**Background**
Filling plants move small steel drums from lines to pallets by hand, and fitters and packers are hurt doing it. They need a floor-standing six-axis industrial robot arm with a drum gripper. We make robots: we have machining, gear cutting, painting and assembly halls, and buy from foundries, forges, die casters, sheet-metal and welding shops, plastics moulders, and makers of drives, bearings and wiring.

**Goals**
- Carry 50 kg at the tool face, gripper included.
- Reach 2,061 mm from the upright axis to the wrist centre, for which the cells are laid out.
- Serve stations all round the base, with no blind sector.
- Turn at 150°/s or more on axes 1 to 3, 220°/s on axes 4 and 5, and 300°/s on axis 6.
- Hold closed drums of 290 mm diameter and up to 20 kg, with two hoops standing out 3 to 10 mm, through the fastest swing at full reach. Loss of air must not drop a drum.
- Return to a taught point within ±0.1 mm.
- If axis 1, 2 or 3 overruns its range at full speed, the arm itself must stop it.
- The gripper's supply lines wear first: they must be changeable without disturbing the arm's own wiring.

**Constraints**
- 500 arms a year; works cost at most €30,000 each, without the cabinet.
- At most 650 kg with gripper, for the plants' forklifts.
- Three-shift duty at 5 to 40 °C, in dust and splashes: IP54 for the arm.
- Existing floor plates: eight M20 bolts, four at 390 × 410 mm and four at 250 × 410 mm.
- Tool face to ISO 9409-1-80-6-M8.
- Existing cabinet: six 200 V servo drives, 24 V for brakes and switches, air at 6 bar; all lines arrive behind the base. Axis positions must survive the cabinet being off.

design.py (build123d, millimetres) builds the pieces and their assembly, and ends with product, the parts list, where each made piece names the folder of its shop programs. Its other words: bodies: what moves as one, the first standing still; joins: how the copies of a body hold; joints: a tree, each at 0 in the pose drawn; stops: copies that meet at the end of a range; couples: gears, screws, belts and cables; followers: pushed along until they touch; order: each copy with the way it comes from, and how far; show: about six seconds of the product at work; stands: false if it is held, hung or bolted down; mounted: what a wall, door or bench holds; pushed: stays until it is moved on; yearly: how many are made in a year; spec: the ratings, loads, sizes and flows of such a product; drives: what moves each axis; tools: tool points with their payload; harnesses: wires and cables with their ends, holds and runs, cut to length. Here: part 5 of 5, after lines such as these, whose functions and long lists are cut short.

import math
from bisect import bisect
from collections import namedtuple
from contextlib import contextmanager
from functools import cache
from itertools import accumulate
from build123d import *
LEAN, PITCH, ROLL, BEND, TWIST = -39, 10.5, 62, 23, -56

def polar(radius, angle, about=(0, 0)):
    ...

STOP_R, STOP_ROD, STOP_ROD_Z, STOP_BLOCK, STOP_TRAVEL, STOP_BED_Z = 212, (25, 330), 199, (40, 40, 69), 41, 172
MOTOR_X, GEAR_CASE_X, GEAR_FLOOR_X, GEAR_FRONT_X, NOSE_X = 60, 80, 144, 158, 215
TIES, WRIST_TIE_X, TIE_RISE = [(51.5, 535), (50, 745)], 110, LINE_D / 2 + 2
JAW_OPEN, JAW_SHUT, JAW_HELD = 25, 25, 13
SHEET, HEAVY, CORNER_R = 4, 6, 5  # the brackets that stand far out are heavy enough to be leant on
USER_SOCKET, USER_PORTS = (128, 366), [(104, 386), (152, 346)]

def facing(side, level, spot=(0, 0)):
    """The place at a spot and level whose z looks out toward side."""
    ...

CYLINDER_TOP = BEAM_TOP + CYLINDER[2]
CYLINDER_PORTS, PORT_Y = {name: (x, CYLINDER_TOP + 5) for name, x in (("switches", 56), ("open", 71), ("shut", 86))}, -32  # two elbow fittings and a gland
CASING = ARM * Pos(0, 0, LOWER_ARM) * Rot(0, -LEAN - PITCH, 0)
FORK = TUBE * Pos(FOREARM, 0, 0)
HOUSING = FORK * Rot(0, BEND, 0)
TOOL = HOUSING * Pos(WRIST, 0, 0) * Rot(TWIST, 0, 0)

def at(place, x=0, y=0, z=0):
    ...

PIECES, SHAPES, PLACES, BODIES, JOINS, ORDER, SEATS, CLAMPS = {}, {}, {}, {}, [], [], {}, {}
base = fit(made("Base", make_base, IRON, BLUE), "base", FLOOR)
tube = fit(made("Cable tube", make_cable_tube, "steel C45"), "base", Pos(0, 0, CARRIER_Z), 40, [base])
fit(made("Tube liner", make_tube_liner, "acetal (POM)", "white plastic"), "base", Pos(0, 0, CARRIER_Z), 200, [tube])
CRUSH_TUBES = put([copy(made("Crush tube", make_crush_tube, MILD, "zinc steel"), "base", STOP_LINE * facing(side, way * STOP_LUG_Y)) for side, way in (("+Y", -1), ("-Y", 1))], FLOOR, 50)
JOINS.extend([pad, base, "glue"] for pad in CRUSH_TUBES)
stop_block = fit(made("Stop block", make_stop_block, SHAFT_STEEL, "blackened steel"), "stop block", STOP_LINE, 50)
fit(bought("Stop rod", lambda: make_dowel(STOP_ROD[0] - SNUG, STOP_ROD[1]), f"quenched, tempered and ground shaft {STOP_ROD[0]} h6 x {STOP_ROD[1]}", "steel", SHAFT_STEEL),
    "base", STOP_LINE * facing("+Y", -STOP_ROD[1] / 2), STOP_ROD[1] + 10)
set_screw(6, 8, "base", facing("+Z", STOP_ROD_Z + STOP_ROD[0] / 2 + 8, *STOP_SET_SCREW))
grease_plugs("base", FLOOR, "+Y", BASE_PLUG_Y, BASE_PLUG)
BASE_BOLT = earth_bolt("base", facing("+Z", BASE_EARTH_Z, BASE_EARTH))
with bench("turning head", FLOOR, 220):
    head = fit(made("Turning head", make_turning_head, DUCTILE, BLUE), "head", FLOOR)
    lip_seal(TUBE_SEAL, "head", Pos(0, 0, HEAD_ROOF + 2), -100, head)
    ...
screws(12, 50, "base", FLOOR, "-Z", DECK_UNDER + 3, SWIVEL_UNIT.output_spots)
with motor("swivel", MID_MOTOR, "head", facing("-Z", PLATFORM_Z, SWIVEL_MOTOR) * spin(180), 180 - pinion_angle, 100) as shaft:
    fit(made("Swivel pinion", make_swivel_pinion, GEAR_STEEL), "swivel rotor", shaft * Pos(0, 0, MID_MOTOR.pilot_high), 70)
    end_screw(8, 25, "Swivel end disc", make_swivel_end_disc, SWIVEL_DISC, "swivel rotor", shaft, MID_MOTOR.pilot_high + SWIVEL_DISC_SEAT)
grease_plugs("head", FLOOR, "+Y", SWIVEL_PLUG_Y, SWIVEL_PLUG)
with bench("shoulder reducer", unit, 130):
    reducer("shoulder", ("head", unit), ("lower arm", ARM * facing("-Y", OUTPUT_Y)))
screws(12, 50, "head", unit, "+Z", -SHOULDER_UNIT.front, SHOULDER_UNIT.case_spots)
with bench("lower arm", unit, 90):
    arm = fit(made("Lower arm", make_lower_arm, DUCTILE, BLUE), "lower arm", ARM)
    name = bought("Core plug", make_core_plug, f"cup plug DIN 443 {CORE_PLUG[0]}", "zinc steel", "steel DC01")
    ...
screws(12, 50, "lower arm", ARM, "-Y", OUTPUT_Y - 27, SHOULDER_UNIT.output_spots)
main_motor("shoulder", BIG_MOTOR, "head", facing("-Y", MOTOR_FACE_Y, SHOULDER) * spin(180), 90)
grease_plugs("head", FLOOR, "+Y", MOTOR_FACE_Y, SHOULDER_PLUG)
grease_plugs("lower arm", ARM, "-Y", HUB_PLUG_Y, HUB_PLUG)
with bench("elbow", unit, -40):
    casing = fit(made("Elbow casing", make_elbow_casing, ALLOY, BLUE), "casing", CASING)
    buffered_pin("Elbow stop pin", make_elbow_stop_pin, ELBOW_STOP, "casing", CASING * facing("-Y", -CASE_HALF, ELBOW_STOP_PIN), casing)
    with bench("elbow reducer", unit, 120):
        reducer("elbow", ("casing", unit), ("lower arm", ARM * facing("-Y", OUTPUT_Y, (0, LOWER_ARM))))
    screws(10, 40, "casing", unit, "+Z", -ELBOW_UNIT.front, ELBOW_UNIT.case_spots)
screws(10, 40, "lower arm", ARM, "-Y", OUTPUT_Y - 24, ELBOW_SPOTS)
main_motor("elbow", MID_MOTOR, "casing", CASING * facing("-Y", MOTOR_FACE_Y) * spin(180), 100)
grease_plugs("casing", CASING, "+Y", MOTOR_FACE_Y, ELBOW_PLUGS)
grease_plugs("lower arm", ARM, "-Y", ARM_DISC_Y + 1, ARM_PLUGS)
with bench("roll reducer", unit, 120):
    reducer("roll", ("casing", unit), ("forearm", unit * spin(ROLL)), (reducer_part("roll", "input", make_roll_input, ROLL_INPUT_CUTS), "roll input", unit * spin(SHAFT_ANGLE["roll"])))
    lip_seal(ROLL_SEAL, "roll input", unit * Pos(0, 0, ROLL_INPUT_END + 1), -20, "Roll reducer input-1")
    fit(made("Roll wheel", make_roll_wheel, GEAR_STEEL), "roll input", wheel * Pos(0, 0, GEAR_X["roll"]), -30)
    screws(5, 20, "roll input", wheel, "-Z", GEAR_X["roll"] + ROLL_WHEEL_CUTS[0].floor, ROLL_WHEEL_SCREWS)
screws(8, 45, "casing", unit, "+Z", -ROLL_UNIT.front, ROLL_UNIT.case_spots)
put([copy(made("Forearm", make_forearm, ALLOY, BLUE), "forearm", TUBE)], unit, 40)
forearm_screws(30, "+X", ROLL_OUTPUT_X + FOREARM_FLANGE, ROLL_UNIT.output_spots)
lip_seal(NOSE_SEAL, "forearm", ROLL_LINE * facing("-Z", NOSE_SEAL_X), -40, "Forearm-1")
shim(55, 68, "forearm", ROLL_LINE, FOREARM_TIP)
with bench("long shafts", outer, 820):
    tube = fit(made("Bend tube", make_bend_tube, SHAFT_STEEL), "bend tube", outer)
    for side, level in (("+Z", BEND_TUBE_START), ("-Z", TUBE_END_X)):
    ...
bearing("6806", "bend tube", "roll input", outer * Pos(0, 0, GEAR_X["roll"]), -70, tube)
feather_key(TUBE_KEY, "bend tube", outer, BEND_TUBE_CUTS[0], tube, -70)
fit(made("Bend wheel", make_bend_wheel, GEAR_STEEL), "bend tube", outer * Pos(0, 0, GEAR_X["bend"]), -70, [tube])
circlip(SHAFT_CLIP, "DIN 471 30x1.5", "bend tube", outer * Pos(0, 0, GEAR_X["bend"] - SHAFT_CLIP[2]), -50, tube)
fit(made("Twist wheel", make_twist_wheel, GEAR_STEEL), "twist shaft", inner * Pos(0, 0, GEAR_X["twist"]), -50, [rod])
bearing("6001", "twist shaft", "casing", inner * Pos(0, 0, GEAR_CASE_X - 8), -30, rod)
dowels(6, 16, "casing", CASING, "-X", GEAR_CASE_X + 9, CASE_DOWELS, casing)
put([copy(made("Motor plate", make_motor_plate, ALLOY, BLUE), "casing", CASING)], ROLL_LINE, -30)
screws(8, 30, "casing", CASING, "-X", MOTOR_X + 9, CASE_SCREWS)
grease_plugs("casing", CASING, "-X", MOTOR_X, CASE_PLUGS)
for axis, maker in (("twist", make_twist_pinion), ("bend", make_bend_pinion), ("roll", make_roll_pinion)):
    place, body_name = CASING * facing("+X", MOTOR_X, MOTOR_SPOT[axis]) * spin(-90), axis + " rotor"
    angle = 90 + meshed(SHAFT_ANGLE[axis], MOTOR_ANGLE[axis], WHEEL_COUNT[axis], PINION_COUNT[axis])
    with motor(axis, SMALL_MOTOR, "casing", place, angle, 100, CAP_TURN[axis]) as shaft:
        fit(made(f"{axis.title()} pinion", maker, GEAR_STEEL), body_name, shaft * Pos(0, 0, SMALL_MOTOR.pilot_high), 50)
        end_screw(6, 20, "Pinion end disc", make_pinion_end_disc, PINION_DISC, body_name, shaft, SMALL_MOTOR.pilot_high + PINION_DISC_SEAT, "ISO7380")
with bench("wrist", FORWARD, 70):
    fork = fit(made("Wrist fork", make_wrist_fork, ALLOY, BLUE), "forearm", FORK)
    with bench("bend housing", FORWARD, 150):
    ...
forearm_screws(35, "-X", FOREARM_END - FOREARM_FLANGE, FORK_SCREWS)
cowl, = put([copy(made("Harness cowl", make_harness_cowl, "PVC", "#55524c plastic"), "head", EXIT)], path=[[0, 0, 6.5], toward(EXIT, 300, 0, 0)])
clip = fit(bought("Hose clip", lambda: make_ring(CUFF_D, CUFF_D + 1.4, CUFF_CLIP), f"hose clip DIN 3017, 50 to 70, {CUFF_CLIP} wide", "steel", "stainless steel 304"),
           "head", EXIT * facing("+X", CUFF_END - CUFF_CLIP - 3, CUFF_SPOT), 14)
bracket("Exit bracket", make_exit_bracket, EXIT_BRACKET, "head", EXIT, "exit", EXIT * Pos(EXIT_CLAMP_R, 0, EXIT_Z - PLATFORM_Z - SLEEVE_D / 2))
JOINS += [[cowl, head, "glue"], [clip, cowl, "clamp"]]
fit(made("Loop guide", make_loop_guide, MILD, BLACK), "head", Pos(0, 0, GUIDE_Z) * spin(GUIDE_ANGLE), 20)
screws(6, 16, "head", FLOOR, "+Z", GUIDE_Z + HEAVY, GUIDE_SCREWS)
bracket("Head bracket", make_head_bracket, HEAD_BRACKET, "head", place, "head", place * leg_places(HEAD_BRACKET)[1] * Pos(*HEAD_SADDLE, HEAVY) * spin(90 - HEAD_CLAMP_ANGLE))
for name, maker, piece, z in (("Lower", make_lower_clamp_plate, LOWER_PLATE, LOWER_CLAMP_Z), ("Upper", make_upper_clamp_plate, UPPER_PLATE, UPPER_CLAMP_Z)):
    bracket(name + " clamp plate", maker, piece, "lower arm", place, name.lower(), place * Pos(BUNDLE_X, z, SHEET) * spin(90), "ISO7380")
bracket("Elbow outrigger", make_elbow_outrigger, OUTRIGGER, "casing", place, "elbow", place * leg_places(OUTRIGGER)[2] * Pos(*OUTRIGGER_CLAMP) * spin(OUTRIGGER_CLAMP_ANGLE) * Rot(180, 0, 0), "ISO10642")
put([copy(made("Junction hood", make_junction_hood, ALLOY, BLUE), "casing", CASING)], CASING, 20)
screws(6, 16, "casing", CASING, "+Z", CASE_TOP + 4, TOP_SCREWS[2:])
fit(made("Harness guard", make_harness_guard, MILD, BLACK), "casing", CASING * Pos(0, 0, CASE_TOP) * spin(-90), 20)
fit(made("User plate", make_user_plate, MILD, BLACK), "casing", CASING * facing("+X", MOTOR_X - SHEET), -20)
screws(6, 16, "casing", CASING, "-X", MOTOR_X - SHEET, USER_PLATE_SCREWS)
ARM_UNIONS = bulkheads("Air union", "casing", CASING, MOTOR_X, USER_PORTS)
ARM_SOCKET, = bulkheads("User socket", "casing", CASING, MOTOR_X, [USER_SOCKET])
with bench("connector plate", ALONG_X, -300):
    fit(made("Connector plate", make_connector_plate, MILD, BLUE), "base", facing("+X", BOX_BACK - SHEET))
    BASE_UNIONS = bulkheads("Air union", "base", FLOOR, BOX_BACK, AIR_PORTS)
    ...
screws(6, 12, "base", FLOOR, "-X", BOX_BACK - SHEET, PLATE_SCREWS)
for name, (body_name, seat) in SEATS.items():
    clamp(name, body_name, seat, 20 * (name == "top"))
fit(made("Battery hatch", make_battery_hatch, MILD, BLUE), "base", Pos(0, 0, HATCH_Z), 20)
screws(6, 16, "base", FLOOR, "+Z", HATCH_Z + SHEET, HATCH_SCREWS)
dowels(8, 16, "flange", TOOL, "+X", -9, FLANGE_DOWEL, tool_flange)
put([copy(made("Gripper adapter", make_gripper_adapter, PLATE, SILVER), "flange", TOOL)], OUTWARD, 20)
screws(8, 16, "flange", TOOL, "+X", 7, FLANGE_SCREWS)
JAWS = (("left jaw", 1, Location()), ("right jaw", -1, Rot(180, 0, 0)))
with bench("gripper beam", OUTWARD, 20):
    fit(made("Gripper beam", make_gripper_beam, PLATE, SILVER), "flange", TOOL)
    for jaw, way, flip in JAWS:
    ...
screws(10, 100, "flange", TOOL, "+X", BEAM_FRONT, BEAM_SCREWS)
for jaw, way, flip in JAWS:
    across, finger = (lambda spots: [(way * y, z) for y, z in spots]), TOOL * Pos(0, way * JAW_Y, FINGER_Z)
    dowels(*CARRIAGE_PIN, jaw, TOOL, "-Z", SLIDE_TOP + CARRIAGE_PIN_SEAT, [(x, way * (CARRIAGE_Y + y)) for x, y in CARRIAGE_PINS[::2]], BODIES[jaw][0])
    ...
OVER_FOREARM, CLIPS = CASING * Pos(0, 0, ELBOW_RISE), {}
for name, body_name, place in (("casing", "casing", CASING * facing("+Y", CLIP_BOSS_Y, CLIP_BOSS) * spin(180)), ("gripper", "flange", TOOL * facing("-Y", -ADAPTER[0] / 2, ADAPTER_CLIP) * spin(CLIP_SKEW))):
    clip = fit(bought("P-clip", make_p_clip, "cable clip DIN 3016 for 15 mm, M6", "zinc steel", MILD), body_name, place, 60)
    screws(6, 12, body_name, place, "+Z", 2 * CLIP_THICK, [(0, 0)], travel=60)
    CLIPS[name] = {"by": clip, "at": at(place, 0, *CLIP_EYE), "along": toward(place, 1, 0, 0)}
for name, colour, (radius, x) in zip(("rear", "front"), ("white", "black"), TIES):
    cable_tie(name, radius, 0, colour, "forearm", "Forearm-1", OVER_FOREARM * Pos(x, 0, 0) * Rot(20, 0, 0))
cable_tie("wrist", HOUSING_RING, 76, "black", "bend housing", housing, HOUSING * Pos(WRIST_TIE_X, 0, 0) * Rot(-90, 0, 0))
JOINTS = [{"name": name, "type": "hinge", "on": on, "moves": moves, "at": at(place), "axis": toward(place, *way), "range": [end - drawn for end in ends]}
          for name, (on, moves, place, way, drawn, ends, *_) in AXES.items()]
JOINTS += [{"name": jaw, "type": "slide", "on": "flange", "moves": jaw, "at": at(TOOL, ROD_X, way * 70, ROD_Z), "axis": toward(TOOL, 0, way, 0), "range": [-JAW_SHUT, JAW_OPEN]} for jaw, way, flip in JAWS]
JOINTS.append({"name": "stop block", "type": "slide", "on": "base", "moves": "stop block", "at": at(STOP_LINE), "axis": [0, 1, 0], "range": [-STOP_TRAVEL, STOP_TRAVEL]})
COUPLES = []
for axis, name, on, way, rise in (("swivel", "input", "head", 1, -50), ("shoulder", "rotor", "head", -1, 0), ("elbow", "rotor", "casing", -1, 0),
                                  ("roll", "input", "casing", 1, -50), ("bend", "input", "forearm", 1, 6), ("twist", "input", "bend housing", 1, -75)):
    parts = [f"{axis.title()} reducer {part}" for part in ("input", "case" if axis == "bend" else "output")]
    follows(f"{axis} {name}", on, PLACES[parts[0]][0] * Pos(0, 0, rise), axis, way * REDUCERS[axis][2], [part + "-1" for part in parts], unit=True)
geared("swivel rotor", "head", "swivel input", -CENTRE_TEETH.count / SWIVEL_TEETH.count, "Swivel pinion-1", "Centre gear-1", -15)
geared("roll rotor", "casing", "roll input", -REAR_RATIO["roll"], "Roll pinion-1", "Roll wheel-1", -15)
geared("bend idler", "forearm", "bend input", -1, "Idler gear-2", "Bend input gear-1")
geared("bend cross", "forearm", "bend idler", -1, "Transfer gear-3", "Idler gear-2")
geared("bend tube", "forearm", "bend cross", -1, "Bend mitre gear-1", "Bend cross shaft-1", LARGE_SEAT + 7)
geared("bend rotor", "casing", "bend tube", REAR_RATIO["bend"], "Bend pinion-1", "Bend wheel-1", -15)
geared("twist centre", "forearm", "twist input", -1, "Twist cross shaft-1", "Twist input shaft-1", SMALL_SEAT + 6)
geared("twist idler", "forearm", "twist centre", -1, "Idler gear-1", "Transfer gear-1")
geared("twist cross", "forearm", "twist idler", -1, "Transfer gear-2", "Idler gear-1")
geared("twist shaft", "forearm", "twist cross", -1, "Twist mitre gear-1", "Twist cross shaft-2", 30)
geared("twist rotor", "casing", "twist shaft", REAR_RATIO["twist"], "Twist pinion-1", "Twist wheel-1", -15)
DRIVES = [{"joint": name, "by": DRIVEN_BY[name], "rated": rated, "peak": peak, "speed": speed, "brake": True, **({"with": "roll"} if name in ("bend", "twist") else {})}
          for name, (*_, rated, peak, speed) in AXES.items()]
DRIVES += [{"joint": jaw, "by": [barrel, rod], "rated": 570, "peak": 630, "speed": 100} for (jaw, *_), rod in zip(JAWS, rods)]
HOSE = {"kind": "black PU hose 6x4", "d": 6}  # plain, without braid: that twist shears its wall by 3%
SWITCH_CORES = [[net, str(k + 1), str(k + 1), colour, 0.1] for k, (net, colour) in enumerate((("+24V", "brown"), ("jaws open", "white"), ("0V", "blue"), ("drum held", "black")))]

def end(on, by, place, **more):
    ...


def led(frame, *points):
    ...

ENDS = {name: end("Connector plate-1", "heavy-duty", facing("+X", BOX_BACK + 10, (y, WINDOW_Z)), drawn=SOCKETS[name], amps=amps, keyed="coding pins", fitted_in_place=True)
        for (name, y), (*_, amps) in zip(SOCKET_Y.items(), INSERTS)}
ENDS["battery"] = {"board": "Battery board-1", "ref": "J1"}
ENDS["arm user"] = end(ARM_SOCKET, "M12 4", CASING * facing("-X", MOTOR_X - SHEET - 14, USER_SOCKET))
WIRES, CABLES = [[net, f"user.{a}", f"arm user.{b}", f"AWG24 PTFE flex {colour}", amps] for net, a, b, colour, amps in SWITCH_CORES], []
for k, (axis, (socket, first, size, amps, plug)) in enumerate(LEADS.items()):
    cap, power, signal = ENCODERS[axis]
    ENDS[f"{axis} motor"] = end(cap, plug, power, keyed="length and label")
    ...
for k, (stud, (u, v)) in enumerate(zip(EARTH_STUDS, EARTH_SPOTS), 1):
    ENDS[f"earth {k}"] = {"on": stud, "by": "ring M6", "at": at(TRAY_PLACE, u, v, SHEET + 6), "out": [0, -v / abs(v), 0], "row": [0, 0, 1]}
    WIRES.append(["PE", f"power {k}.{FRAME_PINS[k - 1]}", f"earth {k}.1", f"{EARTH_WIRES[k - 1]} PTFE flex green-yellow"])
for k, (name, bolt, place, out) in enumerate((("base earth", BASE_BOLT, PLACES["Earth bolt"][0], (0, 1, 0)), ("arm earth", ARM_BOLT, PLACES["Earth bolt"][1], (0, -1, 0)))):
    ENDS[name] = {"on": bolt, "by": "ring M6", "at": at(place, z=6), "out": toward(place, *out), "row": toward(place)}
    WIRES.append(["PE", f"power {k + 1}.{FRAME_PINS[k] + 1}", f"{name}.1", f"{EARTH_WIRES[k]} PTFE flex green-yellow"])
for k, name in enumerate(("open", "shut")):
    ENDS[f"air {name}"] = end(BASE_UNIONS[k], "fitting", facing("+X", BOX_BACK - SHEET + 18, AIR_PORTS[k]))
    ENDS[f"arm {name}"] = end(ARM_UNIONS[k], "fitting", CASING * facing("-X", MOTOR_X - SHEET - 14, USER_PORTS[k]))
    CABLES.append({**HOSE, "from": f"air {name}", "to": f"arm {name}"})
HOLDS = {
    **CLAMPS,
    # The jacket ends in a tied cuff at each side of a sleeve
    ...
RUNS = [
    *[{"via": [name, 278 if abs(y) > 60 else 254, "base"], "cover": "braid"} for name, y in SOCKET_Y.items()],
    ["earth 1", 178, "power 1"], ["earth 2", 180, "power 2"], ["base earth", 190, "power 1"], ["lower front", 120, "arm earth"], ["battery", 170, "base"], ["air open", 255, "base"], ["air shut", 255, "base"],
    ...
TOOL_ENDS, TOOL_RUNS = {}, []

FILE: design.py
for name, union, spot, by, start, stop in zip(("open", "shut", "switches"), [*ARM_UNIONS, ARM_SOCKET], [*USER_PORTS, USER_SOCKET], ("fitting", "fitting", "M12 4"), (160, 142, 112), (138, 150, 126)):
    TOOL_ENDS[f"arm {name}"] = end(union, by, CASING * facing("+X", MOTOR_X - SHEET + 18, spot))
    TOOL_ENDS[name] = end(barrel, by if by == "fitting" else "lead", TOOL * facing("-Y", PORT_Y, CYLINDER_PORTS[name]))
    TOOL_RUNS += [[f"arm {name}", start, "casing"], ["gripper", stop, at(TOOL, CYLINDER_PORTS[name][0] - 10, -90, CYLINDER_TOP), name]]
ROLL_LOOP = led(OVER_FOREARM, (270, 160, 85), (340, 270, 90), (430, 300, 85), (470, 200, 70), (465, 70, 55))  # slack for the roll
BEND_LOOP = led(FORK, (-170, 45, 80), (-50, 45, 118), (65, 56, 88))  # slack for the whole bend
TWIST_COIL = led(HOUSING, *[(x, *polar(r, angle)) for x, r, angle in ((120, 95, -20), (122, 185, -30), (125, 218, -50), (135, 170, -82), (145, 92, -140), (152, 82, -200))])  # slack for the twist
TOOL_RUNS.append({"via": ["casing", 720, *ROLL_LOOP, "rear", TIES[1][1] - TIES[0][1] + 1, "front", 530, *BEND_LOOP, "wrist", 760, *TWIST_COIL, "gripper"], "cover": "sleeve 14"})
TOOL_CABLES = [{**HOSE, "from": f"arm {name}", "to": name} for name in ("open", "shut")] + [{"kind": "4x0.14 robot cable", "d": 3.8, "from": "arm switches", "to": "switches", "cores": SWITCH_CORES}]
HARNESSES = [{"name": "Arm harness", "after": "@connector plate", "ends": ENDS, "holds": HOLDS, "runs": RUNS, "wires": WIRES, "cables": CABLES},
             {"name": "Tool line", "ends": TOOL_ENDS, "holds": CLIPS, "runs": TOOL_RUNS, "cables": TOOL_CABLES}]


def copies(name):
    piece = SHAPES[name]()
    return [place * piece for place in PLACES[name]]


if __name__ == "__main__":
    assembly = Compound(children=[
        *copies("Base"),  # Base
        *copies("Cable tube"),  # Cable tube
        *copies("Tube liner"),  # Tube liner
        *copies("Crush tube"),  # Crush tube
        *copies("Stop block"),  # Stop block
        *copies("Stop rod"),  # Stop rod
        *copies("Set screw M6x8"),  # Set screw M6x8
        *copies("Grease plug"),  # Grease plug
        *copies("Earth bolt"),  # Earth bolt
        *copies("Turning head"),  # Turning head
        *copies("Lip seal 75x95x10"),  # Lip seal 75x95x10
        *copies("Swivel reducer case"),  # Swivel reducer case
        *copies("Swivel reducer output"),  # Swivel reducer output
        *copies("Swivel reducer input"),  # Swivel reducer input
        *copies("Lip seal 260x280x10"),  # Lip seal 260x280x10
        *copies("O-ring 310"),  # O-ring 310
        *copies("Dowel 10x20"),  # Dowel 10x20
        *copies("Centre gear"),  # Centre gear
        *copies("Countersunk screw M6x30"),  # Countersunk screw M6x30
        *copies("Cap screw M12x50"),  # Cap screw M12x50
        *copies("Stop pin 30x70"),  # Stop pin 30x70
        *copies("O-ring 116"),  # O-ring 116
        *copies("Medium motor stator"),  # Medium motor stator
        *copies("Medium motor brake"),  # Medium motor brake
        *copies("Medium motor encoder"),  # Medium motor encoder
        *copies("Medium motor rotor"),  # Medium motor rotor
        *copies("Swivel pinion"),  # Swivel pinion
        *copies("Swivel end disc"),  # Swivel end disc
        *copies("Cap screw M8x25"),  # Cap screw M8x25
        *copies("Cap screw M8x30"),  # Cap screw M8x30
        *copies("Shoulder reducer case"),  # Shoulder reducer case
        *copies("Shoulder reducer output"),  # Shoulder reducer output
        *copies("Lip seal 245x265x10"),  # Lip seal 245x265x10
        *copies("O-ring 284"),  # O-ring 284
        *copies("Lower arm"),  # Lower arm
        *copies("Core plug"),  # Core plug
        *copies("Shoulder stop pin"),  # Shoulder stop pin
        *copies("Stop buffer 80"),  # Stop buffer 80
        *copies("O-ring 120"),  # O-ring 120
        *copies("Large motor stator"),  # Large motor stator
        *copies("Large motor brake"),  # Large motor brake
        *copies("Large motor encoder"),  # Large motor encoder
        *copies("Large motor rotor"),  # Large motor rotor
        *copies("Shoulder reducer input"),  # Shoulder reducer input
        *copies("Cap screw M8x90"),  # Cap screw M8x90
        *copies("Cap screw M12x40"),  # Cap screw M12x40
        *copies("Elbow casing"),  # Elbow casing
        *copies("Elbow stop pin"),  # Elbow stop pin
        *copies("Stop buffer 50"),  # Stop buffer 50
        *copies("Elbow reducer case"),  # Elbow reducer case
        *copies("Elbow reducer output"),  # Elbow reducer output
        *copies("Lip seal 190x210x10"),  # Lip seal 190x210x10
        *copies("O-ring 224"),  # O-ring 224
        *copies("Cap screw M10x40"),  # Cap screw M10x40
        *copies("Elbow reducer input"),  # Elbow reducer input
        *copies("Cap screw M8x100"),  # Cap screw M8x100
        *copies("Roll reducer case"),  # Roll reducer case
        *copies("Roll reducer output"),  # Roll reducer output
        *copies("Roll reducer input"),  # Roll reducer input
        *copies("O-ring 184"),  # O-ring 184
        *copies("Dowel 8x16"),  # Dowel 8x16
        *copies("Lip seal 32x45x7"),  # Lip seal 32x45x7
        *copies("Roll wheel"),  # Roll wheel
        *copies("Cap screw M5x20"),  # Cap screw M5x20
        *copies("Cap screw M8x45"),  # Cap screw M8x45
        *copies("Forearm"),  # Forearm
        *copies("Lip seal 34x52x8"),  # Lip seal 34x52x8
        *copies("Shim 55x68"),  # Shim 55x68
        *copies("Bend tube"),  # Bend tube
        *copies("Lip seal 18x24x4"),  # Lip seal 18x24x4
        *copies("Key 5x3x14"),  # Key 5x3x14
        *copies("Bend mitre gear"),  # Bend mitre gear
        *copies("Shim 40x50"),  # Shim 40x50
        *copies("Bearing 6008 inner ring"),  # Bearing 6008 inner ring
        *copies("Bearing 6008 outer ring"),  # Bearing 6008 outer ring
        *copies("Circlip 40x1.75"),  # Circlip 40x1.75
        *copies("Dog-point screw M5x6"),  # Dog-point screw M5x6
        *copies("Twist shaft"),  # Twist shaft
        *copies("Ground washer"),  # Ground washer
        *copies("Key 4x4x12"),  # Key 4x4x12
        *copies("Bearing 6804 inner ring"),  # Bearing 6804 inner ring
        *copies("Bearing 6804 outer ring"),  # Bearing 6804 outer ring
        *copies("Circlip 32x1.2"),  # Circlip 32x1.2
        *copies("Twist mitre gear"),  # Twist mitre gear
        *copies("Mitre end disc"),  # Mitre end disc
        *copies("Cap screw M4x12"),  # Cap screw M4x12
        *copies("Bearing 6806 inner ring"),  # Bearing 6806 inner ring
        *copies("Bearing 6806 outer ring"),  # Bearing 6806 outer ring
        *copies("Bend wheel"),  # Bend wheel
        *copies("Circlip 30x1.5"),  # Circlip 30x1.5
        *copies("Twist wheel"),  # Twist wheel
        *copies("Bearing 6001 inner ring"),  # Bearing 6001 inner ring
        *copies("Bearing 6001 outer ring"),  # Bearing 6001 outer ring
        *copies("Dowel 6x16"),  # Dowel 6x16
        *copies("Motor plate"),  # Motor plate
        *copies("O-ring 90"),  # O-ring 90
        *copies("Wrist motor stator"),  # Wrist motor stator
        *copies("Wrist motor brake"),  # Wrist motor brake
        *copies("Wrist motor encoder"),  # Wrist motor encoder
        *copies("Wrist motor rotor"),  # Wrist motor rotor
        *copies("Twist pinion"),  # Twist pinion
        *copies("Pinion end disc"),  # Pinion end disc
        *copies("Button screw M6x20"),  # Button screw M6x20
        *copies("Cap screw M6x20"),  # Cap screw M6x20
        *copies("Bend pinion"),  # Bend pinion
        *copies("Roll pinion"),  # Roll pinion
        *copies("Wrist fork"),  # Wrist fork
        *copies("Bend housing"),  # Bend housing
        *copies("Bend reducer case"),  # Bend reducer case
        *copies("Bend reducer output"),  # Bend reducer output
        *copies("Dowel 5x10"),  # Dowel 5x10
        *copies("Cap screw M5x30"),  # Cap screw M5x30
        *copies("Bearing 6811 inner ring"),  # Bearing 6811 inner ring
        *copies("Bearing 6811 outer ring"),  # Bearing 6811 outer ring
        *copies("Lip seal 55x72x7"),  # Lip seal 55x72x7
        *copies("Twist input shaft"),  # Twist input shaft
        *copies("Shim 25x35"),  # Shim 25x35
        *copies("Bearing 6005 inner ring"),  # Bearing 6005 inner ring
        *copies("Bearing 6005 outer ring"),  # Bearing 6005 outer ring
        *copies("Bearing spacer"),  # Bearing spacer
        *copies("Key 4x4x20"),  # Key 4x4x20
        *copies("Twist reducer input"),  # Twist reducer input
        *copies("Shim 37x47"),  # Shim 37x47
        *copies("Circlip 47x1.75"),  # Circlip 47x1.75
        *copies("Twist reducer case"),  # Twist reducer case
        *copies("Twist reducer output"),  # Twist reducer output
        *copies("Tool flange"),  # Tool flange
        *copies("Set screw M16x12"),  # Set screw M16x12
        *copies("Trunnion"),  # Trunnion
        *copies("Pilot bush"),  # Pilot bush
        *copies("Dowel 5x16"),  # Dowel 5x16
        *copies("Twist cross shaft"),  # Twist cross shaft
        *copies("Key 5x5x12"),  # Key 5x5x12
        *copies("Transfer gear"),  # Transfer gear
        *copies("Bearing 6902 inner ring"),  # Bearing 6902 inner ring
        *copies("Bearing 6902 outer ring"),  # Bearing 6902 outer ring
        *copies("Bend cross shaft"),  # Bend cross shaft
        *copies("Bend input gear"),  # Bend input gear
        *copies("Bearing 6002 inner ring"),  # Bearing 6002 inner ring
        *copies("Bearing 6002 outer ring"),  # Bearing 6002 outer ring
        *copies("Bend reducer input"),  # Bend reducer input
        *copies("Idler gear"),  # Idler gear
        *copies("Dowel 4x10"),  # Dowel 4x10
        *copies("Shim 20x28"),  # Shim 20x28
        *copies("Wrist cover"),  # Wrist cover
        *copies("Dowel 8x20"),  # Dowel 8x20
        *copies("Cap screw M8x35"),  # Cap screw M8x35
        *copies("Harness cowl"),  # Harness cowl
        *copies("Hose clip"),  # Hose clip
        *copies("Exit bracket"),  # Exit bracket
        *copies("Clinch stud"),  # Clinch stud
        *copies("Cap screw M6x16"),  # Cap screw M6x16
        *copies("Loop guide"),  # Loop guide
        *copies("Head bracket"),  # Head bracket
        *copies("Lower clamp plate"),  # Lower clamp plate
        *copies("Button screw M6x16"),  # Button screw M6x16
        *copies("Upper clamp plate"),  # Upper clamp plate
        *copies("Elbow outrigger"),  # Elbow outrigger
        *copies("Countersunk screw M6x16"),  # Countersunk screw M6x16
        *copies("Junction hood"),  # Junction hood
        *copies("Harness guard"),  # Harness guard
        *copies("User plate"),  # User plate
        *copies("Air union"),  # Air union
        *copies("Lock nut M14"),  # Lock nut M14
        *copies("User socket"),  # User socket
        *copies("Lock nut M16"),  # Lock nut M16
        *copies("Connector plate"),  # Connector plate
        *copies("Main power socket"),  # Main power socket
        *copies("Wrist power socket"),  # Wrist power socket
        *copies("Signal socket"),  # Signal socket
        *copies("Cap screw M4x8"),  # Cap screw M4x8
        *copies("Harness tray"),  # Harness tray
        *copies("Earth stud"),  # Earth stud
        *copies("Lock nut M6"),  # Lock nut M6
        *copies("Standoff"),  # Standoff
        *copies("Battery board"),  # Battery board
        *copies("Cap screw M3x6"),  # Cap screw M3x6
        *copies("Harness sleeve 27x60"),  # Harness sleeve 27x60
        *copies("Saddle"),  # Saddle
        *copies("Cap screw M6x12"),  # Cap screw M6x12
        *copies("Harness sleeve 27x100"),  # Harness sleeve 27x100
        *copies("Harness sleeve 20x60"),  # Harness sleeve 20x60
        *copies("Battery hatch"),  # Battery hatch
        *copies("Gripper adapter"),  # Gripper adapter
        *copies("Cap screw M8x16"),  # Cap screw M8x16
        *copies("Gripper beam"),  # Gripper beam
        *copies("Guide rail"),  # Guide rail
        *copies("Guide carriage"),  # Guide carriage
        *copies("Jaw cylinder"),  # Jaw cylinder
        *copies("Piston rod"),  # Piston rod
        *copies("Cap screw M6x55"),  # Cap screw M6x55
        *copies("Cap screw M10x100"),  # Cap screw M10x100
        *copies("Dowel 8x24"),  # Dowel 8x24
        *copies("Jaw slide"),  # Jaw slide
        *copies("Cap screw M6x30"),  # Cap screw M6x30
        *copies("Jaw finger"),  # Jaw finger
        *copies("Finger rib"),  # Finger rib
        *copies("Jaw pad"),  # Jaw pad
        *copies("Spacer sleeve 18"),  # Spacer sleeve 18
        *copies("Washer M6"),  # Washer M6
        *copies("Jaw post"),  # Jaw post
        *copies("Cap screw M10x50"),  # Cap screw M10x50
        *copies("P-clip"),  # P-clip
        *copies("Rear cable tie"),  # Rear cable tie
        *copies("Front cable tie"),  # Front cable tie
        *copies("Wrist cable tie"),  # Wrist cable tie
    ])

product = {
    "name": "Six-axis handling robot with drum gripper",
    "yearly": 500,
    "pieces": PIECES,
    "bodies": BODIES,
    "joins": JOINS,
    "joints": JOINTS,
    "couples": COUPLES,
    "stops": [{"joint": jaw, "at": end, "between": [rod, barrel]} for (jaw, *_), rod in zip(JAWS, rods) for end in (-JAW_SHUT, JAW_OPEN)]
    + [{"joint": "stop block", "at": way * STOP_TRAVEL, "between": [stop_block, pad]} for way, pad in zip((-1, 1), CRUSH_TUBES)],
    "followers": [{"joint": "stop block", "between": [stop_block, SWIVEL_PIN], "pushed": True}],
    "drives": DRIVES,
    "tools": [{"on": tool_flange, "at": at(TOOL), "payload_kg": 50}],
    "harnesses": HARNESSES,
    "order": ORDER,
    "stands": False,
    "mounted": [base],
    "show": [
        {"move": {"swivel": -55, "shoulder": 62, "elbow": 8, "roll": -ROLL, "bend": -66.5, "twist": -TWIST, "left jaw": JAW_OPEN, "right jaw": JAW_OPEN}, "seconds": 1.4},
        {"move": {"left jaw": -JAW_HELD, "right jaw": -JAW_HELD}, "seconds": 0.5},
        {"move": {"swivel": 50, "shoulder": 35, "elbow": 15, "bend": -32.5}, "seconds": 1.6},
        {"move": {"twist": 120 - TWIST}, "seconds": 0.9},
        {"move": {"twist": -TWIST}, "seconds": 0.7},
        {"move": {"swivel": 0, "shoulder": 0, "elbow": 0, "roll": 0, "bend": 0, "twist": 0, "left jaw": 0, "right jaw": 0}, "seconds": 1.3},
    ],
    "spec": {
        "grams": 550000 + 13000,  # the arm, and an estimate for the gripper
        "volts": 200,
        "ip": 54,
        "mates": [[tool_flange, "PCD 80"]],
    },
}
